We are a start-up with three growers waiting for a robot that harvests snack tomatoes in high-wire greenhouses.
They can't find enough pickers, and ripe fruit has to come off every few days.

1. We expect to build 30 a year. The first two must be at work with growers within five months, and we will change details after each season.
2. It finds and picks single ripe fruits, 20 to 35 mm across, without marking them. They hang 0.75 to 1.3 m above the path and 550 to 650 mm from the lane's centre, on both sides.
3. It picks at least 15 kg an hour. Whatever reaches into the crop must be able to carry 1 kg of fruit.
4. The harvest ends up in a standard crate, 400 x 300 mm and 120 mm high. Staff change it by hand, and sometimes set tools or a second crate there, so its place must bear 20 kg.
5. In the row it runs on the heating pipes: 45 or 51 mm outside, at 425 mm centres, lying on the concrete path. It travels at 0.7 m/s or more, and stops by itself before the pipes end, even when they are wet.
6. Between rows one person pushes it over flat concrete and onto the next pipes. Parked, it stays put on a wet path that falls 1 in 50.
7. It is at most 900 mm wide, 1.6 m long and 2.1 m high, and weighs at most 140 kg empty.
8. It works 12 hours on one charge. Our chargers are for 25.6 V packs.
9. The air is warm and humid, and the crop drips. Housings with electronics meet IP54. Surfaces that touch fruit are food safe, and whatever catches the fruit comes off without tools for daily washing.
10. People work nearby. It needs an emergency stop at each end, and must stop for a person in its way.

The designer's answer:

**What the pipes and the path decide**

I start with the wheels, because the machine needs two sets. On the pipes it runs on four flanged nylon rollers, 120 mm on the tread and 140 mm over the flange. On concrete it stands on four 75 mm swivel castors. Between the pipes, a castor's swivel axis could sit at most 187 - 69 = 118 mm from the centre, which is a narrow stance under a tall mast. Outside them it sits at 319 mm: pipe edge at 238, 12 clear, 69 for the swing. The same swing outward brings the cart to 780 mm wide, so the width limit allows it.

The treads hang 41.7 mm above the floor. A 45 mm pipe therefore lifts the castors 3.3 mm clear, and a 51 mm pipe 9.3 mm.

Stopping on wet pipes settles the drive. From its top speed of 0.84 m/s at a friction of 0.15, with all wheels braked, the cart needs 0.84² / (2 x 0.15 x 9.81) = 0.24 m. With one braked axle carrying half the weight it would need 0.48 m. So one 250 W gearmotor drives the front axle by chain, and a second chain joins the axles. An inductive sensor looks down at the pipe 269 mm ahead of the rollers at each end, which leaves about 30 mm, or 35 ms, for the reaction. The motor's rated 14 N m gives 14 / 0.06 = 233 N at the treads, enough to accelerate 131 kg at more than 1 m/s².

The frame is welded from 30 x 30 x 2 mm S235 tube. Its worst case is a cart rocking on two diagonal castors: 640 N at 199 mm from the rail is 127 N m, or 68 MPa in the outrigger. Sawn tube and laser-cut plate need no tooling, and I can move a bracket from one machine to the next.

**Getting at the fruit**

The crop is a wall on either side, a little over half a metre high. A jointed arm with level axes could cover it, but it would have to hold itself up. I estimate the fore link at 3 kg and the head with its fruit at just over 3 kg. Stretched out, they and the upper link put about 30 N m on the shoulder, where a size 14 strain-wave reducer is rated for 7.8 N m. So I let a mast do the lifting and turn all three arm joints about upright axes. Their motors then only accelerate the arm, and they need no brakes.

The links are 235 and 275 mm, and the belts' noses lie 265 mm from the wrist. The wrist stops 30 degrees short of straight, so the real reach is 751 mm. At 650 mm the head can still point square into the row.

One joint module serves three times: hollow 80:1 reducer, frameless motor and absolute encoder. The stretched arm has about 1.6 kg m² about the shoulder, so 7.8 N m gives 5 rad/s² and the 23 N m peak gives 14. The elbow sees roughly a third of that inertia and the wrist far less. They could be smaller, but one module means one set of spares. The 30 N m remains as a tilting load on the reducer's crossed-roller bearing, and I must confirm that with its supplier.

The carriage, arm and fruit weigh about 12 kg, or 118 N. A 0.64 N m servo on a screw of 16 mm lead gives 0.64 x 2π / 0.016 = 251 N, about 225 after losses. Such a steep screw runs back, so this motor has a brake. Two size 15 rails guide the carriage. With the arm straight forward they see about 60 N m; over blocks 84 mm apart that is some 360 N a block, against 11.4 kN.

Twist matters more. An open aluminium channel of the mast's section would turn 1.7 degrees in a metre under the shoulder's peak torque. A closed cell in the extrusion brings that down to about 0.4, and the cables climb inside it.

**Pulling, not gripping**

A suction cup would have to carry every fruit to a crate or bin. At 15 g a fruit, 15 kg an hour is one every 3.6 seconds, and those trips would eat the time. I use two soft silicone belts in a narrow V. A cam spreads their noses to about 40 mm, the arm sets them round a fruit, and springs close them. A spring of 40 to 50 N at 28 mm behind the pivot gives 4.5 to 5.7 N at the nose, 247 mm ahead of it. Each belt's motor can pull with about 0.07 N m / 8 mm = 9 N, so the squeeze's friction sets the limit, and the belts carry the fruit back until it drops into a bin under the head.

The bin has about 1.5 litres, which 1 kg of small tomatoes just about fills. To empty it, the arm folds over the crate and the lift lowers it until a floor flap can open 170 mm above the floor of an empty crate. The flap swings 127 mm below the bin, so the lift stops higher as the crate fills. One kilogram at 85 mm from the flap's hinge is 0.83 N m, against the 1 N m of its self-locking worm motor.

A depth camera and two light strips look out of each side of a hood above the arm.

**Thirty machines that will change**

Moulds would tie us to the first shape. The cart's flat covers are 2 mm 5052 sheet, cut and bent. Arm covers, fender corners and the head's housing and jaws are sintered PA12; so are the bin, its flap and the skirt above it. Links and mast blocks are milled from 6061. Among the made pieces, only two need tools of their own: the vacuum-formed ABS end cover, one shape for both ends, and the mast's extrusion. I order those two first.

**Supply, cables and stopping**

A 25.6 V, 100 Ah pack lies low between the axles, under the crate. With the arm out, the whole machine's centre of mass moves only about 27 mm sideways, within a half gauge of 212. Arm power, data and camera cables go up the mast's cell and down an energy chain; power and data continue through the hollow joints. Stop buttons and a radar at each end act on a safety relay, which brakes the drives and then opens two contactors. Two spring-loaded feet press on the floor with 148 N each whenever they lose power, so parking needs nobody's attention.

**Building and service**

The frame comes first, then running gear, battery and decks. The mast is built on the bench and bolted in between two cheeks. Beam, links and head hang one under the other, and covers close everything. The battery lifts out through a hatch under the crate, and each half of the mast's shell comes off sideways with the arm in place.

**Against the brief**

1. First machines in five months: not proven; the extrusion die, the forming tool, the changes under points 5, 6 and 9 and the coating's declaration set the date.
2. Fruit position: met. The belts' middle works from about 660 to 1,440 mm above the path, and the reach is 751 mm. Fruit size: the noses open to 41 mm, which leaves 3 mm on each side of the largest fruit; whether camera and arm place them that exactly is to be tested. Unmarked skin and recognition: to be tested.
3. 1 kg: met for the motors by the sums above; the shoulder's bearing is to be confirmed, and whether it all fits in the bin is to be tested. 15 kg an hour: to be tested.
4. Crate: met for size and load; 20 kg spread over its 2 mm hatch bends it by 3 to 4 mm at most. Tools press harder: all 20 kg on a spot 40 mm across in its middle stress the sheet to about 90 MPa, and 5052-H32 yields at about 190. A crate this low holds only about 8 kg of fruit, so at 15 kg an hour it is changed every half hour.
5. Speed: met, at 0.84 m/s. Pipes: the treads fit both sizes, but on a 45 mm pipe uneven concrete or worn treads can use up the castors' 3.3 mm and take weight off the braked rollers. Before release the growers' paths have to be measured and the castors' height worked out from them; more clearance also makes the step under point 6 higher. Stopping: to be tested on wet pipes; the distance suffices down to a friction of about 0.15.
6. Pushing on the flat: to be tested. Mounting the pipes: missed on a 51 mm pipe and wherever a joining pipe lies across the path, and to be tested on a 45 mm pipe without one. From rest the 9.3 mm step takes about 340 N even with the cart empty, too much for one person. Rolling at 0.3 m/s the empty cart carries 5 J, just what lifting one axle costs, so it needs a run-up. Where a joining pipe lies across the path, the flanges also climb 13 or 19 mm, which takes about 325 or 410 N from rest. A pair of low ramps under the castors, beside the pipe ends, must lift treads and flanges over both; their height and slope have to be worked out, and they are one more thing to carry from row to row. They must also be away while the cart runs by itself, as a castor on a ramp lifts an axle and its brake off the pipes. The castors swivel 139 mm ahead of the rollers, so from top speed the cart stops with the leading pair past the pipes' end; how the ramps then get under it has to be worked out too. Parking: met; the feet hold about 150 N at a friction of 0.5, and the slope asks for 26. The castors have no locks, so the feet do all of it.
7. Size: met, at 784 mm wide over the screw heads, 1,408 long over the stop buttons and 1,830 high, or 1,839 on the larger pipe. Mass: 110 kg estimated, to be weighed.
8. 12 hours: 2,560 Wh allows 213 W on average, and I estimate 160. To be tested. Pack voltage: met.
9. IP54: to be tested on the cart's two housings, which have gasketed lids and membrane entries; missed in the arm, the hood above it and the head, where drivers and boards sit behind covers that are not sealed all round. Each driver, encoder and board there must be potted or cased to IP54, with sealed plugs; whether they then still fit and shed their heat has to be worked out. The screen, the battery, the cameras and the travel and lift motors with their encoders are specified without a rating, so theirs is to be confirmed. Food-safe surfaces: met at the belts. Fruit also touches the skirt, the bin, its flap and the front of the head's housing, where sintered nylon would miss, bare or with ordinary paint. So all four get a smooth coating that its supplier declares fit for food contact on sintered PA12 and for daily washing, which makes each set dearer. That declaration is still to be had, and no machine goes to a grower before it is in hand. Washing: met for the bin, which comes off with one thumb screw and one plug; missed for the skirt above it, which guides the falling fruit but is screwed to the head and can only be wiped in place. It needs a fastening and cable plugs that open by hand.
10. Stops at both ends: met. Stopping for people: fitted, to be validated.

One more compromise sits in the joints. Each encoder's seat is bored from the other side than its reducer's, so the two can be slightly off centre. The encoder ring runs with a 0.5 mm gap to take that.

**A step too high and drips in the arm**

The model that follows doesn't yet have the changes that points 5, 6 and 9 call for. All of them hold up its release: no machine goes to a grower without them.

design.py (build123d, millimetres) builds the pieces and their assembly, and ends with product, the parts list, where each made piece names the folder of its shop programs. Its other words: bodies: what moves as one, the first standing still; joins: how the copies of a body hold; joints: a tree, each at 0 in the pose drawn; stops: copies that meet at the end of a range; couples: gears, screws, belts and cables; followers: pushed along until they touch; rolls: how it runs on the floor; springs: their two ends; cables: drawn only; order: each copy with the way it comes from, and how far; show: about six seconds of the product at work; along: threaded on before the wire is fixed; carries: the load of its use; yearly: how many are made in a year; spec: the ratings, loads, sizes and flows of such a product; drives: what moves each axis; tools: tool points with their payload. Part 1 of 7:

FILE: design.py
"""Snack-tomato picker that runs on greenhouse heating pipes. The screen end is -y; the cart is symmetric about x = 0 and y = 0."""
import contextlib
import functools
import math

from build123d import *


# ---- Cart covers, in the cart's coordinates
CART_X, BODY_X = 390, 176  # half widths over the fenders and over the side panels
SKIRT_Z, SHOULDER_Z, RIM_Z = 55, 232, 540  # the skirt passes over a 51 mm pipe that lies on the path
SHEET, SHEET_R, COVER_HOLE = 2, 2, 5  # aluminium covers, their inside bend radius, and the holes for M4 that let them line up
NOSE_PROFILE = [(20, -676), (50, -682), (100, -686), (160, -682), (232, -665), (324, -633), (400, -596), (480, -549), (540, -494), (570, -460)]  # z, y on the centre line
NOSE_CROWN, NOSE_CORNER, WING_CORNER, NOSE_WALL = 560, 66, 7, 3
NOSE_DRAFT, NOSE_LAND = 3, 4  # draft, and the trimmed land before the seam
WING_Z, WING_DEPTH = 220, 38  # below the shoulder the cover ends this far behind its centre line
SEAM = [(232, -546), (287, -534), (335, -516), (387, -489), (430, -461), (476, -427), (505, -403), (522, -396)]  # z, y of the joint with the side panel
SEAM_GAP = 1
PLATE_Y, PLATE_Z, PLATE_L, PLATE_H = -674, 96, 124, 42  # button plate in its pocket
BUTTON_HOLES = [(-32, 19.25), (-2, 12.2), (34, 16.2)]  # x, diameter
LEGEND_D, LEGEND_T, NUT_ROOM = 38, 0.8, 25  # the yellow ring under the stop button, and the hole for its nut in the cover
PLATE_SCREWS = [-53, 57]
SCREEN_W, SCREEN_H, SCREEN_T, SCREEN_LEAN, SCREEN_AT = 262, 162, 10, 27.5, (0, -613, 414)
SCREEN_PORTS = [(-68, 9), (-52, 9), (-35, 11)]  # place and width of the sockets in its edge
VESA, SCREEN_PAD = 75, 104  # VESA 75
FENDER_SLOPE, FENDER_R = 18.5, 14
FENDER_Y = 457  # where the printed corners begin
CORNER_Y, CORNER_SWEEP, CORNER_R, CORNER_WALL = -657, 24.5, 85, 3
FENDER_SCREW_X, FENDER_SCREWS, CORNER_SCREW_Y = 192, [-440, 0, 440], 468
SKIRT_SCREW_Z, SKIRT_SCREW_Y = SKIRT_Z + 10, 441
DECK_Z, DECK_SCREW_Z, DECK_SCREWS = 335, 320, [-255, 0, 255]
TIE_Y, TIE_Z, TIE_D, LINER_SCREW_Y = 315, 512, 12, 187
COVER_SCREW_Z, COVER_SCREWS = 386, [-524, -503]
TAB_ANGLE, TAB_GAP, TAB_T, TAB_CORNER_U = 16, 12, 4, 40  # tabs behind the nose's lower corners
BAY_Y, BAY_R, BAY_FLANGE = 248, 12, 26  # rear wall of the crate bay

# ---- Chassis
TUBE, TUBE_WALL, TUBE_R = 30, 2, 3
RAIL_X, RAIL_Z = 150, 150
CROSS_Y = [-560, 285, 400, 560]
PORTAL_Y = [-330, 234]
AXLE_Y, AXLE_D, AXLE_PLAY = 331, 20, 0.04
GAUGE, TREAD_D, FLANGE_D, ROLLER_X, ROLLER_L = 425, 120, 140, 176, 74  # for 45 or 51 mm heating pipes at the standard 425 centres
KEY_W, KEY_L, KEY_DEEP, ROLLER_KEY_X, OUTER_KEY_X, ROLLER_SPACER_D = 6, 32, 3.5, 205, 255, 28
CASTOR_X, CASTOR_Y, PAD_T = 319, 470, 5  # a castor that swings inward stays 12 off the pipe
SKIRT_TAB_T = 4
CHAIN_X, CHAIN_SLOPE, MOTOR_PLATE_X, MOTOR_PLATE_T, DRIVE_HOLES = -100, 36, -85, 5, 72
GUARD_R, GUARD_OUT, GUARD_BACK, GUARD_EAR, GUARD_BOSS = 34, 28.5, -30, 46, 6.5  # about the chain, with x from the motor to the axle
CHANNEL_X, CHANNEL_Y, CHANNEL_Z, CHANNEL_SCREW_X = (254, 292), 370, SKIRT_Z, 266  # the guard of the chain that joins the axles
WEAR_STRIP = (20, 600, 2)  # on the guard's floor; the lower run may sag 15, which is 2.3% of its span, before it meets it
BATTERY, BATTERY_Y, TRAY_Z, STRAP_Y, HANDLE_Y = (240, 480, 220), -27, 66, 150, 80
FOOT_T, CHEEK_T, CHEEK_TOP = 8, 6, 400
CORE_BOLTS = [(y, z) for y in (322, 358) for z in (215, 365)]
BOX_W, BOX_H, BOX_DEEP, BOX_Z, BOX_MOUNT = 300, 260, 80, 312, 20
BOX_MOUNTS = [(x, z) for x in (-35, 35) for z in (-112, 112)]
PANEL_W, PANEL_H, PANEL_DEEP, PANEL_Z, PANEL_ROWS, HARNESS_Z = 330, 124, 55, 268, 100, 297  # the housing of the power and stop electrics
PANEL_STANDOFF = (5.1, 7.2, 6)  # bore, outside and length of what holds it off the frame
LID_LAP, SEAL_W, SEAL_T, SEAL_SET, PILLAR_IN = 2, 6, 3, 2, 10  # both housings are IP54: a lid on pillars squeezes a foam frame on the edge of the walls
FAN, FAN_AT, FAN_HOLES, AIR_OUT_AT, AIR_WAY = (80, 80, 15), (72, 36), 71.5, (-72, -50), 72
FILTER, MAT = (90, 90, 12), (80, 5)  # a louvred guard holds a filter mat over each opening
DECK_Y, DECK_DROP, DECK_WALL, DECK_BOLT_X, BREAKER_Y = (-500, 270), 27, 100, 120, -470
HATCH_X, HATCH_Y, HATCH_LAP, HATCH_SCREWS = 145, (-290, 215), 17, [(x, y) for x in (-154, 154) for y in (-270, -35, 200)]  # the battery comes out this way
GASKET_T, GASKET_SET, KEY_NOTCH = 1.5, 1.2, 12  # the hatch's gasket as cut and as squeezed, and the notches over the straps' screws
BUSH_D, VENT, RIVET_HOLE, CRATE, CRATE_Y, CRATE_STOPS = 16, 5, 6, (300, 400, 120), 18, [(-100, -187), (100, -187)]
SENSOR_Y, SENSOR_Z, SENSOR_D, SENSOR_L, SENSOR_ARM_T = -600, 56, 18, 70, 4  # 269 ahead of the rollers, which stop the cart in 180, or in 240 on wet pipes
END_PLATE_X, END_PLATE_TOP, END_PLATE_T, END_UNITS_Z, ANTENNA_X, RADAR = (-105, 50), 225, 4, 195, -75, (50, 60, 25)
PARK_FRONT_Y, PARK_REAR_X, PARK_Z, PARK_CASE = -295, 100, 126, (42, 42, 170)  # the parking feet stand by the axles, 260 and more inside the skirts
PARK_UP, PARK_PAD, PARK_STROKE = 58, 10, 75  # a raised foot over the floor, its height, and its stroke, which reaches into a dip of 17
PARK_HOLES, PARK_HOLES_Z, PARK_PLATE_T = 24, 195, 5
PARK_SPRING_D, PARK_WIRE, PARK_COILS, PARK_FREE = 40, 3.4, 10.5, 172  # 2.6 N/mm: 301 N raised, 148 on a level floor and 103 at the stroke's end
LANE_X, LANE_Z, LANE_PITCH = 169, 186, 5  # the harness runs outside the posts, clear of the battery
MOTOR_CABLE_D = 11

# ---- Mast, in the cart's coordinates
MAST_W, MAST_Y0, MAST_Y1, MAST_TOP, MAST_R = 120, 275, 388, 1797, 6
SLOT_W, SLOT_Z0, SLOT_Z1, MIDDLE_SEAM = 48, 838, 1760, 0.8
SHELL_SCREW_Y, SHELL_SCREWS, FRONT_SCREW_X = 365, [562 + 168 * k for k in range(8)], 8.5
CAP_ROWS = [(0, 0, 6), (10, 1, 7), (21, 7, 13), (29, 19, 18), (33, 36, 16)]  # height, inset, corner radius
CORE_Y0, CORE_SIDE, CORE_BACK, SEAT = 300, 5, 8.5, 0.5
DUCT_X, DUCT_Y, DUCT_WALL, DUCT_EXITS = 15, 353.5, 4, [410, 745]  # a closed cell in the core takes the arm's torque and the cables
STRIP_W, STRIP_T, CLAMP_T, CLAMP_SCREW_X = 64, 1, 8, 17
TROUGH_X, TROUGH_Y, TROUGH_Z, TROUGH_R = 39, 306, (800, 1778), 4  # the strip's edges are folded round the energy chain
LIFT_RAIL_X, LIFT_RAIL_Z, SCREW_Y = 33, 1285, 316
BLOCK_T, MOTOR_BLOCK_Z, BEARING_BLOCK_T, BEARING_Z, BLOCK_SCREW_X = 15, 696, 20, 790, 30
CARRIAGE_Z, CARRIAGE_H, CARRIAGE_W, CARRIAGE_T, BLOCK_PITCH = 1153, 150, 104, 12, 84
YOKE_H, YOKE_LEG, YOKE_BAR, TONGUE_W, TONGUE_Y = 60, 12, 6, 36, 228
YOKE_SCREW_Z, TONGUE_SCREWS, TONGUE_DOWEL, TONGUE_DOWEL_Y = 17, [(y, z) for y in (241, 261) for z in (-18, 18)], 5, 251
BUFFER, BUFFERS = 10, [(-28, 346), (28, 346)]
END_X, END_Y, END_L, END_PROUD = 44, 346, 30, 4  # the end switches answer to magnets alone, so the mast's wall beside them does no harm
END_MAGNET = (6, 10)  # one in each end of the carriage plate; it trips its switch from 28 away, 22 before the buffers
LOOP_R, LOOP_Y, LOOP_Z, LOOP_ENDS, LOOP_SECTION, LOOP_WALL = 32.6, 297, 974, (1285, 1140), (10, 16), 1.5  # the energy chain
CORE_D, CORE_PITCH, RELIEF_D = 2.1, 2.4, 16  # the five cables in it
COMBS, COMB_SCREWS = [(-46, 300), (-12, 262)], [(0, -9), (0, 9)]  # what grips them on the yoke
GREASE_AT, GREASE_PORT = (-36, 334, 1100), 16  # the carriage's grease nipple faces a port in the far side
LEAD, MOTOR_PCD, RETAINER_PCD, CLEAT_T, CORE_FIT = 16, 70, 38, 3, 0.3

# ---- Arm. Each link has its origin on its joint's axis
SHOULDER_Y, SHOULDER_SEAT, UPPER_L, FORE_L = 107, 1118, 235, 275
ELBOW_SEAT, WRIST_SEAT = 1038, 974
LINK_R, LINK_NARROW, SKIN = 40, 37.3, 2.5  # links, their part under the covers, and the printed covers' wall
UPPER_BOTTOM, UPPER_LEDGE, UPPER_SCREW_Z, UPPER_SCREWS = -55, -35, -27, [-188, -30]
FORE_BOTTOM, FORE_LEDGE, FORE_TOP, FORE_SCREW_Z, FORE_SCREWS = -58, -38, -7, -31, [52, 229]
FORE_SKIRT = 273  # from here its cover comes down round the wrist
STATOR_AT, STATOR_D, STATOR_L, WINDING_ROOM, SHIELD_AT, POCKET_AT, POCKET_R = 34.5, 50, 8, 48, 47, 50, 32  # depths from the reducer's seat
CARRIER_AT, CARRIER_L, ROTOR_L, SHIELD_T, TUBE_BORE = 31, 12, 9, 1, 9
ENCODER_D, ENCODER_T, ENCODER_PCD, ENCODER_BORE, ENCODER_RING = 60, 3, 55, 12, 27
ENCODER_GAP, RING_HUB, RING_PITCH = 0.5, 2.5, 0.75  # the ring runs this far from the head; a sunk nut clamps its hub on the cable tube
FLOOR, UPPER_TOP, PILOT, OUTPUT_DOWEL = 4, 0.5, 3, 4  # a link's seat on a reducer
LID_Y, LID_SCREWS = 61.5, [(-25, -25), (25, -25), (-35.5, 50), (35.5, 50)]
MILL_R = 8.5  # inside corners of the milled links
DRIVER_PITCH, DRIVER_Y, DRIVER_Z, FORE_DRIVERS = 28, 67, 21, [110, 170]
BEAM_R, BEAM_H, BEAM_W, BEAM_END, BEAM_UNDER, LUG_Z, LUG_TOP = 37, 65, 56, 163, 5, 23, 42
LUG_SCREWS, HOOD_SCREWS = [(x, y) for x in (-9, 9) for y in (-48, -68)], [(x, y) for x in (-9, 9) for y in (-215, -262)]
COLLAR_SCREWS, TOP_SCREW, UNDER_SCREW = [(-9, -166), (9, -166)], (13, -83), (14, 102)
LAP_W, LAP_SEAL, LAP_SQUEEZE = 6, (5, 2), 0.6  # one cover reaches under the other along the top, with a foam strip between them
DRAIN, DRAIN_Y = 6, DRIVER_Y + 21.5  # the driver's pocket drains through beam and covers
CANTILEVER = [(166, 0), (166, 90), (-147, 122), (-147, 13), (-14, 13), (18, 0)]  # y, z of the cover's side
NECK_R, NECK_Z, NECK_FLARE = 39.5, -10, [(-2, -0.3), (5, 1.5), (10, 6), (13.5, 15)]  # z, and how far the neck swells along the cover there
HOOD_Z0, HOOD_Z1, HOOD_X, HOOD_LEAN, HOOD_FRONT, HOOD_WINDOW = 7, 124, 66, 12, -323, (-305, -181)
FACET, FACET_SUNK = (-56, 56, -50, 55), 0.8  # camera and lamps sit in a shallow recess
CAMERA_Y, CAMERA_Z, CAMERA_SUNK, CAMERA = -242, 62, 14, (25, 90, 25)
LAMP_Y, LAMP_W, LAMP_L, LAMP_SUNK, LAMP_SCREWS, LAMP_WINDOW = 42, 16, 80, 5.6, [-35, 35], 58
BRACKET_T, CAMERA_SCREW_Y = 3, 21

# ---- Head, with its origin on the wrist's output face
JAW_PIVOT, JAW_ANGLE, JAW_L, JAW_OPEN = (34, -19), 5, 247, 3.8  # the belts' noses stand 11 apart when shut, 41 when the cam spreads them and 44 at the stops
PIVOT_D, PIVOT_L, PIVOT_BORE = 8, 30, 8.1  # the shoulder screw that a cassette swings on, and its eye
DRIVE_AT, DRIVE_D, IDLER_D, BELT_T = 48, 14, 10, 2
ARM_T, CARRIER_Z, TOP_ARM_Z, TOP_ARM_H, BELT_W = 7, -85, -1, 14, 75
JAW_W = (10.5, 8)  # half widths at the pivot and at the nose
SIDE_PLATE_T, SIDE_SCREWS = 1.5, [(v, z) for v in (-20, -207) for z in (-81.5, 2.5)]
TOP_ARM_SCREWS, ARM_DOWELS, ARM_DOWEL = [-33, -75, -140, -225], [-67, -233], (3, 8)
DOWEL_DEEP, DOWEL_WAY, DOWEL_PLAY = ARM_DOWEL[1] / 2 + 1, 0.5, 0.05  # the nose dowel stands in a slot of the top arm, with a way to each end and play across
BELT_RIB, RIB_GROOVE = (3, 1.2), (3.6, 1.5)  # width and depth: a rib inside each belt runs in grooves of rollers and spine
TAKE_UP, TAKE_UP_Z = 1.5, (-81.5, 2.5)  # two screws in the nose draw the idler's pin this far either way, and so set tension and tracking
SPRING_AT, SPRING_Z, SPRING_SEAT = 28, -23, 15  # a spring pushes each cassette's tail outward
SPRING_D, SPRING_WIRE, SPRING_COILS, SPRING_FREE, SPRING_L = 11, 1.4, 7.5, 32, 24  # 40 N shut and 50 N open, which is 4.6 to 5.7 N at the noses
CAM_Y, CAM_Z, CAM_R, CAM_LIFT, CAM_T, CAM_DECK = -50, -27, 9.5, 2.7, 8, 4.5  # the cam that spreads the cassettes
CAM_PAD, CAM_PAD_Y = 21, (-39, -27)  # where it bears on a cassette
CAM_PIN, CAM_PIN_R, CAM_WAY = (4, 14), 7.5, 3  # a pin in the cam runs in a recess of the frame, whose walls end its quarter turn
SHUT_STOP, JAW_STOP_AT, JAW_STOP_Z, JAW_STOP_L, STOP_LUG_X, STOP_LUG_Z = (-11.5, -34.5), -24, -9.5, 16, 20, -15  # the cassettes' stops
DROP = (-195, -62)  # where fruit of 20 to 35 mm falls out of the belts
FRAME_X, FRAME_Y, FRAME_Z1, FRAME_SCREWS = 41, 39, 6.5, [(-10, -30), (10, -30), (-13, 31), (13, 31)]
HOUSING_X, HOUSING_FRONT, HOUSING_Y, HOUSING_Z, HOUSING_POSTS = 36, -9, 92, -68, [(x, y) for x in (-30.5, 30.5) for y in (9, 70)]
NICHE_X, NICHE_Y, NICHE_Z = 26, 19, (-36, -10)  # the cassettes' tails lie in these
PROW_X, PROW_Y = 17, -86  # the housing reaches forward between the belts and turns the fruit down
HEAD_BOARD, HEAD_BOARD_Y, HEAD_BOARD_HOLES = (52, 56), 50.5, [(x, y) for x in (-22.5, 22.5) for y in (-24.5, 24.5)]
BIN_TOP, BIN_SEAM, BIN_BOTTOM, BIN_REAR, FAR_WALL_Y = -86, -120, -261, -47, -240
RIM_FALL, MOTOR_ROOM = 2, 1.2  # the cassettes hang in their pivots' play, so the skirt's rim falls toward their noses and its roof stands back from their motors
LEG_Y, LEG_Z, SKIRT_SCREWS = (-37, -12), -96, [(-10, -19), (10, -19), (0, -31)]  # the leg that carries the skirt
WELL_Z, BIN_HOOK_Z, BIN_LEDGE_Z, BIN_SCREW_Z, BIN_SLIDE, BIN_PLAY = -152, -114, -132, -142, 6, 0.4  # the motors' well, and where the bin hooks on
BIN_SIDE = [(-12, BIN_TOP), (-268, BIN_TOP), (-268, -170, 10), (-278, -178, 14), (-311, -182, 2), (-311, -191, 4), (BIN_REAR, -259), (-24, -259), (-24, -172), (BIN_REAR, -172), (BIN_REAR, BIN_SEAM), (-12, BIN_SEAM)]  # y, z, radius
BIN_PLAN = [(-311, 27), (-268, 27), (-90, 47), (-12, 47)]  # y, half width
BUCKET = [(-261, 76, -35, 8), (-216, 92, -32, 14), (-170, 99.5, -30, 17)]  # z, x and y of the wings' tips, y of the back; 200 wide for the printer
OUTLET_Y, FLAP_Y, FLAP_Z, FLAP_ROOT, FLAP_HUB, FLAP_HUB_X = (-170, -40), -20, -245, 7, 20, (-10, 30)  # the whole floor between the walls opens
BAFFLE_GAP = 45  # fruit of 35 mm rolls from the scoop under the baffle

LOW = (Align.CENTER, Align.CENTER, Align.MIN)
HIGH = (Align.CENTER, Align.CENTER, Align.MAX)
CUT, KEEP = Mode.SUBTRACT, Mode.INTERSECT
UP, DOWN, LEFT, RIGHT, FRONT, BACK = (0, 0, 1), (0, 0, -1), (-1, 0, 0), (1, 0, 0), (0, -1, 0), (0, 1, 0)
PITCH = {2: 0.4, 2.5: 0.45, 3: 0.5, 4: 0.7, 5: 0.8, 6: 1, 8: 1.25, 10: 1.5}
CLEAR = {2: 2.4, 2.2: 2.5, 2.5: 2.9, 2.9: 3.3, 3: 3.4, 4: 4.5, 5: 5.5, 6: 6.6, 8: 9, 10: 11}
PILOT_HOLE = {2.2: 1.7, 2.9: 2.3}  # for tapping screws in nylon
CLINCH_HOLE = {3: 4.2, 4: 5.4}


# ==== Features that the pieces share
def sin(a):
    return math.sin(math.radians(a))


def cos(a):
    return math.cos(math.radians(a))


def tan(a):
    return math.tan(math.radians(a))


def spot(point, out, x=None):
    """A place on a face, with its z pointing out of the material."""
    return Location(Plane(origin=point, x_dir=x, z_dir=out))


def spots(points, z, out=UP):
    return [spot((x, y, z), out) for x, y in points]


def sunk(places, depth):
    return [place * Pos(0, 0, -depth) for place in places]


def behind(places, depth):
    """The same places on the far face of a wall."""
    return [place * Pos(0, 0, -depth) * Rot(180, 0, 0) for place in places]


def ring(d, count, start=0):
    return [(d / 2 * cos(start + 360 * k / count), d / 2 * sin(start + 360 * k / count)) for k in range(count)]


def span(x0, x1, y0, y1, z0, z1, mode=Mode.ADD):
    with Locations(((x0 + x1) / 2, (y0 + y1) / 2, (z0 + z1) / 2)):
        Box(abs(x1 - x0), abs(y1 - y0), abs(z1 - z0), mode=mode)


def disc(d, z0, z1, at=((0, 0),), mode=Mode.ADD):
    with Locations(*[(x, y, (z0 + z1) / 2) for x, y in at]):
        Cylinder(d / 2, abs(z1 - z0), mode=mode)


def holes(d, depth, places, over=0):
    with Locations(*sunk(places, -over)):
        Cylinder(d / 2, depth + over, align=HIGH, mode=CUT)


def bosses(d, depth, places):
    with Locations(*places):
        Cylinder(d / 2, depth, align=HIGH)


def cones(d, places, deep):
    """A 90 degree countersink or lead-in, d across at the face."""
    with Locations(*places):
        Cone(d / 2 - deep, d / 2, deep, align=HIGH, mode=CUT)


def outline(points):
    """A face from corners (u, v) or (u, v, radius)."""
    with BuildSketch() as sketch:
        with BuildLine():
            Polyline(*[p[:2] for p in points], close=True)
        make_face()
        for p in points:
            if len(p) > 2 and p[2]:
                fillet(sketch.vertices().sort_by_distance((p[0], p[1], 0))[0], p[2])
    face = sketch.face()
    return face if face.normal_at().Z > 0 else -face


def oblong(x0, x1, y0, y1, r=0):
    return outline([(x0, y0, r), (x1, y0, r), (x1, y1, r), (x0, y1, r)])


def mirrored(points):
    """The right half of a symmetric outline, completed."""
    return [*points, *[(-p[0], *p[1:]) for p in reversed(points)]]


def slab(face, z0, z1, mode=Mode.ADD, plane=Plane.XY):
    extrude(plane.offset(z0) * face, z1 - z0, dir=plane.z_dir, mode=mode)


def folded(middle, t, radii):
    """The section of a sheet t thick along its middle line, with these inside radii."""
    points, sides = [Vector(*p) for p in middle], []
    ways = [(b - a).normalized() for a, b in zip(points, points[1:])]
    for side in (1, -1):
        normals = [Vector(-w.Y, w.X) * side for w in ways]
        row = [tuple(points[0] + normals[0] * t / 2)[:2]]
        for p, a, b, way, r in zip(points[1:], normals, normals[1:], ways[1:], radii):
            row.append((*tuple(p + (a + b) * (t / 2 / (1 + a.dot(b))))[:2], r if a.dot(way) > 0 else r + t))
        sides.append([*row, tuple(points[-1] + normals[-1] * t / 2)[:2]][::side])
    return outline(sides[0] + sides[1])


def turned(profile):
    revolve(Plane.XZ * outline(profile), Axis.Z)


# ==== Bought units, to their catalogue sizes
REDUCER_OD = 74  # flange diameter
REDUCER_FT = 7  # flange thickness
REDUCER_PCD = 64  # flange bolt circle
REDUCER_N = 8  # flange screws
REDUCER_HOLE = 3.5  # flange screw holes
REDUCER_BODY = 54  # body diameter below and above the flange, h7 below
REDUCER_DEPTH = 26.0  # body below the seat
REDUCER_OUTZ = 19  # output face above the seat
REDUCER_L = 52.5  # length of the hollow shaft, which is the length over all
REDUCER_BORE = 14  # free bore for cables
REDUCER_SHAFT = 18  # shaft diameter at the output
REDUCER_OUTD = 45  # output face diameter
REDUCER_SPIGOT = 3.5  # the output stands this far out of the housing
REDUCER_OPCD = 34  # output bolt circle
REDUCER_ON = 8  # output threads
REDUCER_OM = 3  # output thread
REDUCER_IND = 27  # input end diameter, h7
REDUCER_IPCD = 20.5  # input bolt circle
REDUCER_IM = 3  # input threads, six, for a pulley or rotor


def make_reducer_housing():
    up = (Align.CENTER, Align.CENTER, Align.MIN)
    with BuildPart() as case:
        with Locations((0, 0, -REDUCER_DEPTH)):
            Cylinder(REDUCER_BODY / 2, REDUCER_DEPTH + REDUCER_OUTZ - REDUCER_SPIGOT, align=up)
        chamfer(case.edges().filter_by(GeomType.CIRCLE), 0.8)
        Cylinder(REDUCER_OD / 2, REDUCER_FT, align=up)
        with Locations((0, 0, REDUCER_FT)):
            with PolarLocations(REDUCER_PCD / 2, REDUCER_N):
                Hole(REDUCER_HOLE / 2, REDUCER_FT)
        with BuildSketch(Plane.XY.offset(0.2 * REDUCER_DEPTH - REDUCER_DEPTH)):  # joint of the input cover
            Circle(REDUCER_BODY / 2 + 1)
            Circle(REDUCER_BODY / 2 - 0.4, mode=Mode.SUBTRACT)
        extrude(amount=0.5, mode=Mode.SUBTRACT)
        with Locations((0, 0, -REDUCER_DEPTH)):
            with PolarLocations(0.43 * REDUCER_BODY, 6, start_angle=30):  # sunk screws of the cover
                Cylinder(0.035 * REDUCER_BODY, 4, mode=Mode.SUBTRACT)
        with Locations((0, 0, 2)):  # the output turns in here, on its rollers
            Cylinder(REDUCER_OUTD / 2 + 0.45, REDUCER_OUTZ, align=up, mode=Mode.SUBTRACT)
        Hole(REDUCER_SHAFT / 2 + 0.45)
    return case.part


def make_reducer_output():
    with BuildPart() as disc:
        with Locations((0, 0, 2.3)):
            Cylinder(REDUCER_OUTD / 2, REDUCER_OUTZ - 2.3, align=(Align.CENTER, Align.CENTER, Align.MIN))
        chamfer(disc.edges().filter_by(GeomType.CIRCLE), 0.5)
        with Locations((0, 0, REDUCER_OUTZ)):
            with PolarLocations(REDUCER_OPCD / 2, REDUCER_ON):
                Hole(REDUCER_OM / 2, 1.5 * REDUCER_OM)
            with PolarLocations(REDUCER_OPCD / 2, 1, -180 / REDUCER_ON):
                Hole(OUTPUT_DOWEL / 2, OUTPUT_DOWEL)
            Cylinder(REDUCER_SHAFT / 2 + 2.5, 2, mode=Mode.SUBTRACT)  # seat of the shaft's seal
        Hole(REDUCER_SHAFT / 2 + 0.45)
    return disc.part


def make_reducer_input_shaft():
    low, up = REDUCER_OUTZ + 1 - REDUCER_L, (Align.CENTER, Align.CENTER, Align.MIN)
    with BuildPart() as shaft:
        with Locations((0, 0, low)):
            Cylinder(REDUCER_SHAFT / 2, REDUCER_L, align=up)
            Cylinder(REDUCER_IND / 2, -REDUCER_DEPTH - 0.4 - low, align=up)
        with Locations((0, 0, low)):
            with PolarLocations(REDUCER_IPCD / 2, 6):
                Cylinder(REDUCER_IM / 2, 9, mode=Mode.SUBTRACT)
        Hole(REDUCER_BORE / 2)
        chamfer(shaft.faces().sort_by(Axis.Z)[-1].edges(), 0.5)
    return shaft.part


PILLOW_H = 33.3  # shaft height
PILLOW_L = 127  # length of the foot
PILLOW_A = 38  # width of the foot
PILLOW_E = 95  # bolt spacing
PILLOW_HOLE = 13  # bolt slot width
PILLOW_SLOT = 18  # bolt slot length
PILLOW_G = 14  # foot thickness at the bolts
PILLOW_TOP = 65  # height in all
PILLOW_BODY = 26  # width of the housing round the bearing
PILLOW_BORE = 20  # shaft diameter
PILLOW_SEAT = 47  # ball seat of the insert
PILLOW_B = 31  # inner ring's length
PILLOW_SHORT = 12.7  # inner ring from the middle to its short end
PILLOW_BO = 17  # insert's outer ring width
PILLOW_RIM = 28.2  # inner ring's outside
PILLOW_GRUB = 6  # two grub screws, 120 degrees apart
PILLOW_END = 4.8  # grub screws from the long end
PILLOW_RACE = Location((0, 0, PILLOW_H), (90, 0, 0))
PILLOW_GRUBS = [Pos(0, 0, PILLOW_B - PILLOW_SHORT - PILLOW_END) * Rot(0, 0, turn) * Pos(PILLOW_BORE / 2, 0, 0) * Rot(0, 90, 0) for turn in (30, 150)]


def make_pillow_housing():
    hub = PILLOW_TOP - PILLOW_H
    with BuildPart() as housing:
        with BuildSketch():
            RectangleRounded(PILLOW_L, PILLOW_A, 0.3 * PILLOW_A)
        extrude(amount=PILLOW_G)
        fillet(housing.edges().group_by(Axis.Z)[-1], 2)
        with BuildSketch(Plane.XZ):
            with Locations((0, PILLOW_H)):
                Circle(hub)
            Polygon((-1.12 * hub, 0.5 * PILLOW_G), (1.12 * hub, 0.5 * PILLOW_G), (hub, PILLOW_H), (-hub, PILLOW_H), align=None)
        extrude(amount=PILLOW_BODY / 2, both=True)
        split(bisect_by=Plane.XY)  # nothing hangs below the foot
        with Locations(Pos(0, 0, PILLOW_H) * Rot(0, 40, 0)):  # the grease nipple
            Cylinder(3.5, hub + 3, align=(Align.CENTER, Align.CENTER, Align.MIN))
            Cylinder(2.2, hub + 7, align=(Align.CENTER, Align.CENTER, Align.MIN))
        with Locations((0, 0, PILLOW_H)):
            Sphere(PILLOW_SEAT / 2 + 0.2, mode=Mode.SUBTRACT)  # the insert swivels in this seat
        with Locations((0, PILLOW_BODY / 2, PILLOW_H)):
            Box(PILLOW_BO + 0.6, PILLOW_BODY, PILLOW_SEAT + 0.4, mode=Mode.SUBTRACT)  # the insert goes in here, turned on edge
        Box(1.7 * hub, PILLOW_A - 14, 0.6 * PILLOW_G, mode=Mode.SUBTRACT)  # hollow below
        with BuildSketch():
            with Locations((-PILLOW_E / 2, 0), (PILLOW_E / 2, 0)):
                SlotOverall(PILLOW_SLOT, PILLOW_HOLE)
        extrude(amount=PILLOW_G, mode=Mode.SUBTRACT)
    return housing.part


def make_pillow_outer_ring():
    with BuildPart() as ring:
        Sphere(PILLOW_SEAT / 2)
        Cylinder(PILLOW_SEAT, PILLOW_BO, mode=Mode.INTERSECT)
        Cylinder(PILLOW_RIM / 2 + 0.05, PILLOW_BO, mode=Mode.SUBTRACT)
        with Locations((0, 0, -PILLOW_BO / 2), (0, 0, PILLOW_BO / 2)):
            Cylinder(0.2 * PILLOW_RIM + 0.3 * PILLOW_SEAT, 2.4, mode=Mode.SUBTRACT)  # the seals lie a little deep
    return PILLOW_RACE * ring.part


def make_pillow_inner_ring():
    with BuildPart() as ring:
        disc(PILLOW_RIM, -PILLOW_SHORT, PILLOW_B - PILLOW_SHORT)
        chamfer(ring.edges().filter_by(GeomType.CIRCLE), 0.6)
        disc(PILLOW_BORE, -PILLOW_B, PILLOW_B, mode=CUT)
        holes(PILLOW_GRUB, 1, PILLOW_GRUBS, 5)
    return PILLOW_RACE * ring.part


CASTOR_D = 75  # wheel diameter
CASTOR_W = 25  # tread width
CASTOR_H = 100  # total height, floor to plate top
CASTOR_PL = 77  # plate length
CASTOR_PW = 67  # plate width
CASTOR_PT = 2.5  # plate thickness
CASTOR_HX = 61.5  # bolt holes apart, along the plate's length
CASTOR_HY = 51.5  # bolt holes apart, along its width
CASTOR_HOLE = 8.2  # bolt hole
CASTOR_OFF = 30  # axle behind the swivel axis
CASTOR_HUB = 32  # hub length, between the fork's legs
CASTOR_AXLE = 8  # axle bolt
CASTOR_T = 2.5  # fork sheet thickness
CASTOR_RACE = 50  # diameter of the swivel bearing
CASTOR_RH = 9  # height of the swivel bearing


def make_castor_plate():
    with BuildPart() as plate:
        with Locations((0, 0, -CASTOR_PT / 2)):
            Box(CASTOR_PL, CASTOR_PW, CASTOR_PT)
        fillet(plate.edges().filter_by(Axis.Z), 2.5 * CASTOR_PT)
        with GridLocations(CASTOR_HX, CASTOR_HY, 2, 2):
            Hole(CASTOR_HOLE / 2)
        with Locations((0, 0, -CASTOR_PT)):  # upper ball race
            Cone(0.36 * CASTOR_RACE, 0.46 * CASTOR_RACE, 0.45 * CASTOR_RH, rotation=(180, 0, 0), align=(Align.CENTER, Align.CENTER, Align.MIN))
        floor = CASTOR_PT + CASTOR_RH + CASTOR_T
        with Locations((0, 0, -floor / 2 - 0.2)):  # king pin, riveted under the fork
            Cylinder(CASTOR_AXLE / 2 + 1, floor + 0.4)
        with Locations((0, 0, -floor - 0.2)):
            Cone(0.8 * CASTOR_AXLE + 1, 0.6 * CASTOR_AXLE, 0.3 * CASTOR_AXLE, rotation=(180, 0, 0), align=(Align.CENTER, Align.CENTER, Align.MIN))
        Cylinder(0.8 * CASTOR_AXLE, CASTOR_PT, mode=Mode.SUBTRACT)  # the pin's head lies sunk in the plate
    return plate.part


def make_castor_fork():
    top, axle = -CASTOR_PT - CASTOR_RH, CASTOR_D / 2 - CASTOR_H
    with BuildPart() as fork:
        with BuildSketch(Plane.YZ):  # bent sheet: a crown and two legs
            with Locations((0, top - CASTOR_H)):
                RectangleRounded(CASTOR_HUB + 2 * CASTOR_T, 2 * CASTOR_H, 2.5 * CASTOR_T)
                RectangleRounded(CASTOR_HUB, 2 * CASTOR_H - 2 * CASTOR_T, 1.5 * CASTOR_T, mode=Mode.SUBTRACT)
        extrude(amount=2 * CASTOR_D, both=True)
        with BuildSketch(Plane.XZ):  # outline from the side
            with Locations((-CASTOR_OFF, axle)):
                Circle(1.3 * CASTOR_AXLE)
            with Locations((0, top - CASTOR_RH / 2)):
                Rectangle(CASTOR_RACE, CASTOR_RH)
            make_hull()
        extrude(amount=CASTOR_D, both=True, mode=Mode.INTERSECT)
        with Locations((0, 0, top)):  # lower ball race
            Cone(CASTOR_RACE / 2, 0.46 * CASTOR_RACE, 0.5 * CASTOR_RH, align=(Align.CENTER, Align.CENTER, Align.MIN))
        with Locations((0, 0, top)):
            Cylinder(CASTOR_AXLE / 2 + 1.1, 3 * CASTOR_RH, mode=Mode.SUBTRACT)
        with Locations(Location((-CASTOR_OFF, 0, axle), (90, 0, 0))):
            Cylinder(CASTOR_AXLE / 2, CASTOR_HUB + 2 * CASTOR_T + 1.6 * CASTOR_AXLE)
        for side in (-1, 1):  # bolt head and nut
            with BuildSketch(Plane((-CASTOR_OFF, side * (CASTOR_HUB / 2 + CASTOR_T), axle), (1, 0, 0), (0, side, 0))):
                RegularPolygon(0.8 * CASTOR_AXLE, 6, major_radius=False)
            extrude(amount=0.65 * CASTOR_AXLE)
    return fork.part


def make_castor_wheel():
    with BuildPart() as wheel:
        with Locations(Location((-CASTOR_OFF, 0, CASTOR_D / 2 - CASTOR_H), (90, 0, 0))):
            Cylinder(CASTOR_D / 2, CASTOR_W)
        fillet(wheel.edges().filter_by(GeomType.CIRCLE), 0.16 * CASTOR_W)
        for side in (-1, 1):
            with Locations(Location((-CASTOR_OFF, side * CASTOR_W / 2, CASTOR_D / 2 - CASTOR_H), (90, 0, 0))):
                Cylinder(0.38 * CASTOR_D, 0.06 * CASTOR_W, mode=Mode.SUBTRACT)  # the rim lies in from the tread
                Cylinder(0.33 * CASTOR_D, 0.6 * CASTOR_W, mode=Mode.SUBTRACT)
        with Locations(Location((-CASTOR_OFF, 0, CASTOR_D / 2 - CASTOR_H), (90, 0, 0))):
            Cylinder(0.9 * CASTOR_AXLE + 2, CASTOR_HUB - 0.4)
            Cylinder(CASTOR_AXLE / 2 + 0.1, 2 * CASTOR_HUB, mode=Mode.SUBTRACT)
    return wheel.part


SPROCKET_PITCH = 9.525  # chain pitch
SPROCKET_ROLLER = 6.35  # chain roller diameter
SPROCKET_N = 15  # teeth
SPROCKET_T = 5.3  # tooth width
SPROCKET_PCD = 45.81  # pitch diameter
SPROCKET_OD = 49.7  # diameter over the tips
SPROCKET_HUB = 34  # hub diameter
SPROCKET_L = 25  # overall length, teeth and hub


def sprocket(bore, key, key_top, screw):
    seat, flank = 0.505 * SPROCKET_ROLLER, 0.12 * SPROCKET_ROLLER * (SPROCKET_N + 2)  # radii of a roller's seat and of the tooth's flank
    t = math.radians(70 - 45 / SPROCKET_N)  # half the angle that the seat spans
    side = 0.13 * SPROCKET_PITCH  # the teeth narrow to the tips by this on each face
    root = SPROCKET_OD / 2 - 0.5 * SPROCKET_PITCH
    p = SPROCKET_PCD / 2
    end = (p - seat * math.cos(t), seat * math.sin(t))  # where seat and flank meet
    mid, (fx, fy) = p - seat, (p - (seat + flank) * math.cos(t), (seat + flank) * math.sin(t))  # seat's floor; flank's centre
    far = math.hypot(fx, fy)
    r = min(SPROCKET_OD / 2 + 0.3, far + 0.98 * flank)
    turn = math.atan2(fy, fx) - math.acos((far ** 2 + r ** 2 - flank ** 2) / (2 * far * r))
    tip = (r * math.cos(turn), r * math.sin(turn))  # where the flank leaves the tips' circle
    a = (math.atan2(end[1] - fy, end[0] - fx) + math.atan2(tip[1] - fy, tip[0] - fx)) / 2
    on = (fx + flank * math.cos(a), fy + flank * math.sin(a))
    with BuildPart() as wheel:
        with BuildSketch(Plane.XZ):
            with BuildLine():  # half the section
                Polyline((0, -SPROCKET_T / 2), (root, -SPROCKET_T / 2), (SPROCKET_OD / 2, side - SPROCKET_T / 2), (SPROCKET_OD / 2, SPROCKET_T / 2 - side), (root, SPROCKET_T / 2), (SPROCKET_HUB / 2, SPROCKET_T / 2), (SPROCKET_HUB / 2, SPROCKET_L - SPROCKET_T / 2), (0, SPROCKET_L - SPROCKET_T / 2), close=True)
            make_face()
        revolve(axis=Axis.Z)
        with BuildSketch(mode=Mode.PRIVATE) as gap:
            with BuildLine():  # between two teeth
                ThreePointArc(end, (mid, 0), (end[0], -end[1]))
                ThreePointArc((end[0], -end[1]), (on[0], -on[1]), (tip[0], -tip[1]))
                Polyline((tip[0], -tip[1]), (r + 1, -tip[1]), (r + 1, tip[1]), tip)
                ThreePointArc(tip, on, end)
            make_face()
        with BuildSketch(Plane.XY.offset(-SPROCKET_T / 2)):
            with PolarLocations(0, SPROCKET_N):
                add(gap.sketch)
        extrude(amount=SPROCKET_T, mode=Mode.SUBTRACT)
        Cylinder(bore / 2, 3 * SPROCKET_L, mode=Mode.SUBTRACT)
        with Locations((key_top / 2, 0, 0)):
            Box(key_top, key, 3 * SPROCKET_L, mode=Mode.SUBTRACT)
        with Locations(Location((SPROCKET_HUB / 4, 0, SPROCKET_L / 2), (0, 90, 0)), Location((0, SPROCKET_HUB / 4, SPROCKET_L / 2), (90, 0, 0))):
            Cylinder(screw / 2, SPROCKET_HUB / 2 + 1, mode=Mode.SUBTRACT)  # set screws, one on the key
    return wheel.part


CHAIN_PITCH = 9.525  # pitch
CHAIN_LINKS, AXLE_CHAIN_LINKS = 54, 154  # lengths in pitches, even numbers: from the motor, and between the axles
CHAIN_ROLLER = 6.35  # roller diameter
CHAIN_B1 = 5.72  # width between the inner plates
CHAIN_B2 = 8.53  # width over an inner link
CHAIN_PIN = 3.28  # pin diameter
CHAIN_PIN_L = 13.5  # pin length: width over the whole chain
CHAIN_H = 8.26  # plate height
CHAIN_WAIST = 8.26  # plate height in its middle; H where the plates are straight
CHAIN_ROWS = [0]  # middle of each row of rollers
CHAIN_PLATES = [[-4.84, 1.05], [4.84, 1.05]]  # outer plates: middle and thickness of each
CHAIN_N1 = 15  # teeth of sprocket 1
CHAIN_N2 = 15  # teeth of sprocket 2
chain_centres = lambda links: (links - CHAIN_N1) / 2 * CHAIN_PITCH  # distance between the sprockets' axes
CHAIN_C = chain_centres(CHAIN_LINKS)


def chain_helper(links):
    # where each link's middle lies: the pins step by one pitch, clockwise from the top of sprocket 1
    r1, r2 = [CHAIN_PITCH / 2 / math.sin(math.pi / n) for n in (CHAIN_N1, CHAIN_N2)]
    centres = chain_centres(links)
    a = math.asin((r1 - r2) / centres)
    run, wrap2 = centres * math.cos(a) / CHAIN_PITCH, CHAIN_N2 * (0.5 - a / math.pi)  # in pitches
    pins = []
    for s in range(links):
        if s < run:  # upper run
            pins.append(Vector(r1 * math.sin(a), r1 * math.cos(a)) + Vector(math.cos(a), -math.sin(a)) * s * CHAIN_PITCH)
        elif s < run + wrap2:  # round sprocket 2
            pins.append(Vector(centres, 0) + Vector(0, r2).rotate(Axis.Z, -math.degrees(a) - (s - run) * 360 / CHAIN_N2))
        elif s < 2 * run + wrap2:  # lower run
            pins.append(Vector(centres + r2 * math.sin(a), -r2 * math.cos(a)) - Vector(math.cos(a), math.sin(a)) * (s - run - wrap2) * CHAIN_PITCH)
        else:  # round sprocket 1
            pins.append(Vector(0, -r1).rotate(Axis.Z, math.degrees(a) - (s - 2 * run - wrap2) * 360 / CHAIN_N1))
    return [Location((p + q) / 2, (0, 0, math.degrees(math.atan2(q.Y - p.Y, q.X - p.X)))) for p, q in zip(pins, pins[1:] + pins[:1])]


def chain_inner_links(links):
    with BuildPart() as link:
        for z in CHAIN_ROWS:
            with BuildSketch(Plane.XY.offset(z - CHAIN_B2 / 2)):
                SlotCenterToCenter(CHAIN_PITCH, CHAIN_H)
                if CHAIN_WAIST < CHAIN_H:
                    with Locations((0, (CHAIN_WAIST + CHAIN_PITCH) / 2), (0, -(CHAIN_WAIST + CHAIN_PITCH) / 2)):
                        Circle(CHAIN_PITCH / 2, mode=Mode.SUBTRACT)
            extrude(amount=CHAIN_B2)
            with Locations((0, 0, z)):
                Box(2 * CHAIN_PITCH + CHAIN_H, CHAIN_H, CHAIN_B1, mode=Mode.SUBTRACT)  # between the two plates
            with Locations((-CHAIN_PITCH / 2, 0, z), (CHAIN_PITCH / 2, 0, z)):
                Cylinder(CHAIN_ROLLER / 2, CHAIN_B1)
        with Locations((-CHAIN_PITCH / 2, 0), (CHAIN_PITCH / 2, 0)):
            Cylinder(CHAIN_PIN / 2 + 0.04, 2 * CHAIN_PIN_L, mode=Mode.SUBTRACT)
    return Part(Compound([link.part.solids()[k].moved(place) for place in chain_helper(links)[::2] for k in range(len(CHAIN_ROWS))]).wrapped)


def chain_outer_links(links):
    with BuildPart() as link:
        for z, thick in CHAIN_PLATES:
            with BuildSketch(Plane.XY.offset(z - thick / 2)):
                SlotCenterToCenter(CHAIN_PITCH, CHAIN_H)
                if CHAIN_WAIST < CHAIN_H:
                    with Locations((0, (CHAIN_WAIST + CHAIN_PITCH) / 2), (0, -(CHAIN_WAIST + CHAIN_PITCH) / 2)):
                        Circle(CHAIN_PITCH / 2, mode=Mode.SUBTRACT)
            extrude(amount=thick)
        with Locations((-CHAIN_PITCH / 2, 0), (CHAIN_PITCH / 2, 0)):
            Cylinder(CHAIN_PIN / 2, CHAIN_PIN_L)
    return Part(Compound([link.part.solid().moved(place) for place in chain_helper(links)[1::2]]).wrapped)


BALL_D0 = 16  # screw diameter
BALL_LT = 996  # threaded length; cut to order, up to about 60 x D0
BALL_ND = 32  # nut body diameter, g6
BALL_NL = 38  # nut length
BALL_FD = 53  # flange diameter
BALL_FT = 10  # flange thickness
BALL_FLAT = 38  # width over the flange's flats
BALL_PCD = 42  # bolt circle
BALL_HOLE = 4.5  # screw hole
BALL_ANGLES = [30, 150, 210, 330]  # where the screw holes lie; the flats face along y
BALL_ELBOW = 8  # grease elbow in the flange's flat
BALL_NUTZ = 356  # where the nut is drawn
BALL_J = 12  # journal for the fixed bearing, h6; its end is threaded for the lock nut
BALL_JL = 36  # length of that journal and its thread
BALL_JT = 14  # length of the thread
BALL_JP = 1  # pitch of the thread
BALL_B = 10  # drive end, h7, for a coupling or pulley
BALL_BL = 15  # drive end length
BALL_K = 10  # journal for the floating bearing, h6
BALL_KL = 11  # its length
BALL_KB = 8  # width of the floating bearing, from the shoulder to the circlip groove: 606, 608, 6000, 6002, 6004, 6205 or 6206 for K
BALL_GD = 9.6  # circlip groove diameter
BALL_GW = 1.1  # circlip groove width

def make_ball_screw():
    low = (Align.CENTER, Align.CENTER, Align.MIN)
    with BuildPart() as screw:
        Cylinder(BALL_D0 / 2, BALL_LT, align=low)  # the ball thread, at its major diameter
        chamfer(screw.edges().filter_by(GeomType.CIRCLE), 0.05 * BALL_D0)
        with Locations((0, 0, -BALL_JL)):
            Cylinder(BALL_J / 2, BALL_JL, align=low)
        with Locations((0, 0, -BALL_JL - BALL_BL)):
            Cylinder(BALL_B / 2, BALL_BL, align=low)
        with Locations((0, 0, BALL_LT)):
            Cylinder(BALL_K / 2, BALL_KL, align=low)
        ends = screw.edges().filter_by(GeomType.CIRCLE).sort_by(Axis.Z)
        chamfer([ends[0], ends[-1]], 0.5)
        with BuildSketch(Plane.XY.offset(BALL_LT + BALL_KB)):  # circlip groove
            Circle(BALL_K / 2 + 1)
            Circle(BALL_GD / 2, mode=Mode.SUBTRACT)
        extrude(amount=BALL_GW, mode=Mode.SUBTRACT)
        with BuildSketch(Plane.XY.offset(BALL_JT - BALL_JL)):  # run-out of the lock nut's thread
            Circle(BALL_J / 2 + 1)
            Circle(BALL_J / 2 - 0.7 * BALL_JP, mode=Mode.SUBTRACT)
        extrude(amount=1.5 * BALL_JP, mode=Mode.SUBTRACT)
    return screw.part


def make_ball_nut():
    low = (Align.CENTER, Align.CENTER, Align.MIN)
    with BuildPart() as nut:
        with Locations((0, 0, BALL_NUTZ - BALL_FT)):
            Cylinder(BALL_FD / 2, BALL_FT, align=low)
            Box(BALL_FD, BALL_FLAT, BALL_FT, align=low, mode=Mode.INTERSECT)
        with Locations(*[(BALL_PCD / 2 * math.cos(math.radians(a)), BALL_PCD / 2 * math.sin(math.radians(a)), BALL_NUTZ) for a in BALL_ANGLES]):
            Hole(BALL_HOLE / 2)
        with Locations((0, 0, BALL_NUTZ)):
            Cylinder(BALL_ND / 2, BALL_NL - BALL_FT, align=low)
        chamfer(nut.edges().filter_by(GeomType.CIRCLE).sort_by(Axis.Z)[-1], 0.8)
        with Locations((0, 0, BALL_NUTZ)):
            Hole(BALL_D0 / 2 + 0.2)
        with Locations((0, 0, BALL_NUTZ - BALL_FT), (0, 0, BALL_NUTZ + BALL_NL - BALL_FT)):  # seats of the wipers
            Cylinder(BALL_D0 / 2 + 0.25 * (BALL_ND - BALL_D0), 2, mode=Mode.SUBTRACT)
        with Locations((0, -(BALL_FLAT + BALL_ELBOW) / 2, BALL_NUTZ - BALL_FT / 2)):
            Box(BALL_ELBOW, BALL_ELBOW, BALL_ELBOW)
    return nut.part


GUIDE_L = 980  # rail length; cut to order
GUIDE_WR = 15  # rail width
GUIDE_HR = 15  # rail height
GUIDE_WAIST = 11  # rail width between the ball tracks
GUIDE_PITCH = 60  # rail holes' pitch
GUIDE_END = 6  # least distance from a rail hole to the rail's end
GUIDE_HOLE = 4.5  # rail's screw hole
GUIDE_HEAD = 7.5  # counterbore diameter
GUIDE_SINK = 5.3  # counterbore depth
GUIDE_H = 28  # height from the rail's underside to the carriage's top
GUIDE_GAP = 4.3  # carriage's height above the rail's underside
GUIDE_W = 34  # carriage width
GUIDE_BODY = 34  # carriage width below the flange; W where it has none
GUIDE_FLANGE = 7  # flange thickness
GUIDE_LC = 61.4  # carriage length over its end caps
GUIDE_LB = 39.4  # length of its steel block
GUIDE_BX = 26  # carriage holes' pitch along the rail
GUIDE_BY = 26  # carriage holes' pitch across
GUIDE_TH = 4  # carriage holes' thread
GUIDE_DEEP = 5  # carriage holes' thread depth


def guide_helper(length, play):  # the rail's section, grown by the play, drawn along x
    w, n, h = GUIDE_WR / 2 + play, GUIDE_WAIST / 2 + play, GUIDE_HR
    with BuildPart() as bar:
        with BuildSketch(Plane.YZ):
            with BuildLine():
                Polyline((0, -play), (w, -play), (w, h * 0.45), (n, h * 0.58), (n, h * 0.68), (w, h * 0.8), (w, h * 0.95 + play), (w - h * 0.05, h + play), (0, h + play), close=True)
            make_face()
            mirror(about=Plane.YZ)
        extrude(amount=length / 2, both=True)
    return bar.part


def make_guide_rail():
    count = int((GUIDE_L - 2 * GUIDE_END) // GUIDE_PITCH) + 1
    with BuildPart() as rail:
        add(guide_helper(GUIDE_L, 0))
        with Locations((0, 0, GUIDE_HR)):
            with GridLocations(GUIDE_PITCH, 1, count, 1):
                CounterBoreHole(GUIDE_HOLE / 2, GUIDE_HEAD / 2, GUIDE_SINK)
    return rail.part


def make_guide_carriage():
    with BuildPart() as carriage:
        with Locations((0, 0, GUIDE_H)):
            Box(GUIDE_LB, GUIDE_BODY, GUIDE_H - GUIDE_GAP, align=(Align.CENTER, Align.CENTER, Align.MAX))
            Box(GUIDE_LB, GUIDE_W, GUIDE_FLANGE, align=(Align.CENTER, Align.CENTER, Align.MAX))
        chamfer(carriage.edges().filter_by(Axis.X).group_by(Axis.Z)[-1], GUIDE_H * 0.02)
        with Locations((0, 0, GUIDE_GAP)):  # the plastic end caps, a little smaller than the block
            Box(GUIDE_LC, GUIDE_BODY * 0.97, (GUIDE_H - GUIDE_GAP) * 0.95, align=(Align.CENTER, Align.CENTER, Align.MIN))
        with Locations((GUIDE_LC / 2 - GUIDE_H * 0.04, 0, GUIDE_GAP), (GUIDE_H * 0.04 - GUIDE_LC / 2, 0, GUIDE_GAP)):  # the line between cap and end seal
            Box(0.3, GUIDE_W, GUIDE_H, align=(Align.CENTER, Align.CENTER, Align.MIN), mode=Mode.SUBTRACT)
            Box(0.3, GUIDE_BODY * 0.94, (GUIDE_H - GUIDE_GAP) * 0.92, align=(Align.CENTER, Align.CENTER, Align.MIN))
        add(guide_helper(GUIDE_LC, 0.15), mode=Mode.SUBTRACT)
        with Locations((0, 0, GUIDE_H - GUIDE_DEEP / 2)):
            with GridLocations(GUIDE_BX, GUIDE_BY, 2, 2):
                Cylinder(GUIDE_TH / 2, GUIDE_DEEP, mode=Mode.SUBTRACT)
    return carriage.part


STOP_D = 16  # threaded body in the hole
STOP_COLLAR = 20  # collar diameter
STOP_COLLAR_H = 5  # collar height
STOP_HEAD = 30  # mushroom head diameter
STOP_HEAD_H = 14  # head height
STOP_RISE = 27  # head's top above the panel, without a key
STOP_TRAVEL = 4  # travel to the latch
STOP_KEY_D = 0  # lock barrel in the head, 0 for twist release
STOP_PANEL = 2  # panel thickness that it is drawn for
STOP_MAX_PANEL = 3.5  # thickest panel
STOP_NUT = 20  # fixing ring diameter
STOP_NUT_H = 4  # fixing ring height
STOP_DEEP = 28  # depth behind the panel's front, without solder tabs
STOP_BLOCK_W = 8.8  # width of one contact block
STOP_BLOCK_L = 17.8  # length of the contact blocks
STOP_BLOCKS = 2  # contact blocks side by side
STOP_SCREW = 0  # head of a terminal screw, turned from behind (0: solder tabs)
STOP_TERM_W = 2.8  # solder tab's width (0: screw terminals)
STOP_TERM_T = 0.5  # solder tab's thickness
STOP_TERM_L = 6  # solder tab's length


def make_stop_body():
    with BuildPart() as body:
        Cylinder(STOP_COLLAR / 2, STOP_COLLAR_H, align=(Align.CENTER, Align.CENTER, Align.MIN))
        fillet(body.edges().group_by(Axis.Z)[-1], 1.2)
        Cylinder(STOP_D / 2, STOP_MAX_PANEL + STOP_NUT_H + 2, rotation=(180, 0, 0), align=(Align.CENTER, Align.CENTER, Align.MIN))
        with Locations((0, 0, STOP_COLLAR_H)):
            Cylinder(0.41 * STOP_D + 0.15, 2 * STOP_TRAVEL + 2, mode=Mode.SUBTRACT)  # the head's stem slides here
    return body.part


def make_stop_head():
    with BuildPart() as head:
        with Locations((0, 0, STOP_RISE - STOP_HEAD_H / 2)):
            Cylinder(STOP_HEAD / 2, STOP_HEAD_H)
        fillet(head.edges().group_by(Axis.Z)[-1], 0.5 * STOP_HEAD_H)
        fillet(head.edges().group_by(Axis.Z)[0], 1.5)
        with Locations((0, 0, STOP_COLLAR_H - 0.8)):
            Cylinder(0.41 * STOP_D, STOP_RISE - STOP_COLLAR_H - 2, align=(Align.CENTER, Align.CENTER, Align.MIN))
        if STOP_KEY_D:
            with Locations((0, 0, STOP_RISE - 1)):
                Cylinder(STOP_KEY_D / 2, 5, align=(Align.CENTER, Align.CENTER, Align.MIN))
            with Locations((0, 0, STOP_RISE + 4)):
                Box(2, 0.55 * STOP_KEY_D, 6, mode=Mode.SUBTRACT)  # keyway
        else:
            with BuildSketch(Plane.XY.offset(STOP_RISE)):  # arrows that show the way to turn
                for a in (0, 120, 240):
                    SlotArc(CenterArc((0, 0), 0.19 * STOP_HEAD, a, 60), 0.035 * STOP_HEAD)
                    with Locations(Location((0.19 * STOP_HEAD * math.cos(math.radians(a)), 0.19 * STOP_HEAD * math.sin(math.radians(a)), 0), (0, 0, a + 30))):
                        RegularPolygon(0.07 * STOP_HEAD, 3)
            extrude(amount=-0.7, mode=Mode.SUBTRACT)
    return head.part


def make_stop_nut():
    with BuildPart() as nut:
        with Locations((0, 0, -STOP_PANEL - STOP_NUT_H / 2)):
            Cylinder(STOP_NUT / 2, STOP_NUT_H)
            with PolarLocations(STOP_NUT / 2, 12):
                Cylinder(0.05 * STOP_NUT, STOP_NUT_H, mode=Mode.SUBTRACT)
            Cylinder(STOP_D / 2, STOP_NUT_H, mode=Mode.SUBTRACT)
    return nut.part


def make_stop_contacts():
    top = -STOP_MAX_PANEL - STOP_NUT_H - 2
    with BuildPart() as contacts:
        with Locations((0, 0, top - 3)):
            Box(STOP_COLLAR, STOP_COLLAR, 6)  # coupling on the body's end
        fillet(contacts.edges().filter_by(Axis.Z), 2)
        with Locations((0, 0, (top - 6 - STOP_DEEP) / 2)):
            with GridLocations(STOP_BLOCK_W, 0, STOP_BLOCKS, 1):
                Box(STOP_BLOCK_W - 0.3, STOP_BLOCK_L, STOP_DEEP + top - 6)
        if STOP_SCREW:
            with GridLocations(STOP_BLOCK_W, STOP_BLOCK_L, STOP_BLOCKS, 2):
                with Locations((0, 0, 8 - STOP_DEEP)):
                    Box(4.5, 12, 4.5, mode=Mode.SUBTRACT)  # the wire goes in at the block's end
            with GridLocations(STOP_BLOCK_W, STOP_BLOCK_L - 10, STOP_BLOCKS, 2):
                with Locations((0, 0, -STOP_DEEP)):
                    Cylinder(STOP_SCREW / 2 + 0.5, 6, mode=Mode.SUBTRACT)
                with Locations((0, 0, 2.2 - STOP_DEEP)):
                    Cylinder(STOP_SCREW / 2, 2.4)  # terminal screw, sunk
                with Locations((0, 0, 1 - STOP_DEEP)):
                    Box(STOP_SCREW, 1, 1.6, mode=Mode.SUBTRACT)
        else:
            with Locations((0, 0, -STOP_DEEP - STOP_TERM_L / 2)):
                with GridLocations(STOP_BLOCK_W, STOP_BLOCK_L - 1.6 * STOP_TERM_W, STOP_BLOCKS, 2):
                    Box(STOP_TERM_W, STOP_TERM_T, STOP_TERM_L)
    return contacts.part


GEARMOTOR_D = 22  # gearbox diameter
GEARMOTOR_MOTOR = 21.9  # motor diameter
BELT_GEARMOTOR = (18, 32)  # lengths of the gearbox and of the motor behind it
JAW_GEARMOTOR = (26, 42)  # the same with two more stages and an encoder
GEARMOTOR_SHAFT = 4  # shaft diameter
GEARMOTOR_FLAT = 3.5  # shaft thickness at the flat
GEARMOTOR_CUT = 8  # length of the flat
GEARMOTOR_E = 12  # shaft length from the front face
GEARMOTOR_BOSS = 12  # centring boss diameter
GEARMOTOR_BH = 2  # centring boss height
GEARMOTOR_PCD = 17  # bolt circle
GEARMOTOR_N = 4  # tapped holes
GEARMOTOR_MS = 2.5  # thread of the holes
GEARMOTOR_DEEP = 4  # depth of the holes


def gearmotor_gearbox(gear):
    with BuildPart() as box:
        with Locations((0, 0, -gear / 2)):
            Cylinder(GEARMOTOR_D / 2, gear)
        chamfer(box.edges(), 0.4)
        with BuildSketch(Plane.XY.offset(-GEARMOTOR_DEEP - 1), Plane.XY.offset(2 - gear)):
            Circle(GEARMOTOR_D / 2)
            Circle(GEARMOTOR_D / 2 - 0.4, mode=Mode.SUBTRACT)
        extrude(amount=0.5, mode=Mode.SUBTRACT)  # joints of front cover, ring gear and motor flange
        with Locations((0, 0, GEARMOTOR_BH / 2)):
            Cylinder(GEARMOTOR_BOSS / 2, GEARMOTOR_BH)
        with PolarLocations(GEARMOTOR_PCD / 2, GEARMOTOR_N, 45):
            Cylinder(GEARMOTOR_MS / 2, 2 * GEARMOTOR_DEEP, mode=Mode.SUBTRACT)
        Cylinder(GEARMOTOR_SHAFT / 2 + 0.1, 2 * GEARMOTOR_DEEP, mode=Mode.SUBTRACT)
    return box.part


def gearmotor_motor(gear, can):
    end = -gear - can
    with BuildPart() as motor:
        disc(GEARMOTOR_MOTOR, end, -gear)
        fillet(motor.edges().group_by(Axis.Z)[0], 1)
        disc(6, end - 2, end)  # the lead is potted in here
    return motor.part


def make_gearmotor_shaft():
    with BuildPart() as shaft:
        with Locations((0, 0, (GEARMOTOR_E - GEARMOTOR_DEEP) / 2)):
            Cylinder(GEARMOTOR_SHAFT / 2, GEARMOTOR_E + GEARMOTOR_DEEP)
        chamfer(shaft.edges().group_by(Axis.Z)[-1], 0.4)
        with Locations((GEARMOTOR_FLAT, 0, GEARMOTOR_E - GEARMOTOR_CUT / 2)):
            Box(GEARMOTOR_SHAFT, GEARMOTOR_SHAFT, GEARMOTOR_CUT, mode=Mode.SUBTRACT)  # the flat
    return shaft.part


WORM_BOX = (46, 32, 21.5)  # gearbox length, width and thickness
WORM_END = 15  # output's axis from the gearbox's end
WORM_CAN = (21, 22)  # motor diameter and length
WORM_SHAFT = (6, 15)  # shaft diameter and length
WORM_PIN = (2.5, 10)  # cross hole in the shaft, and its distance from the face
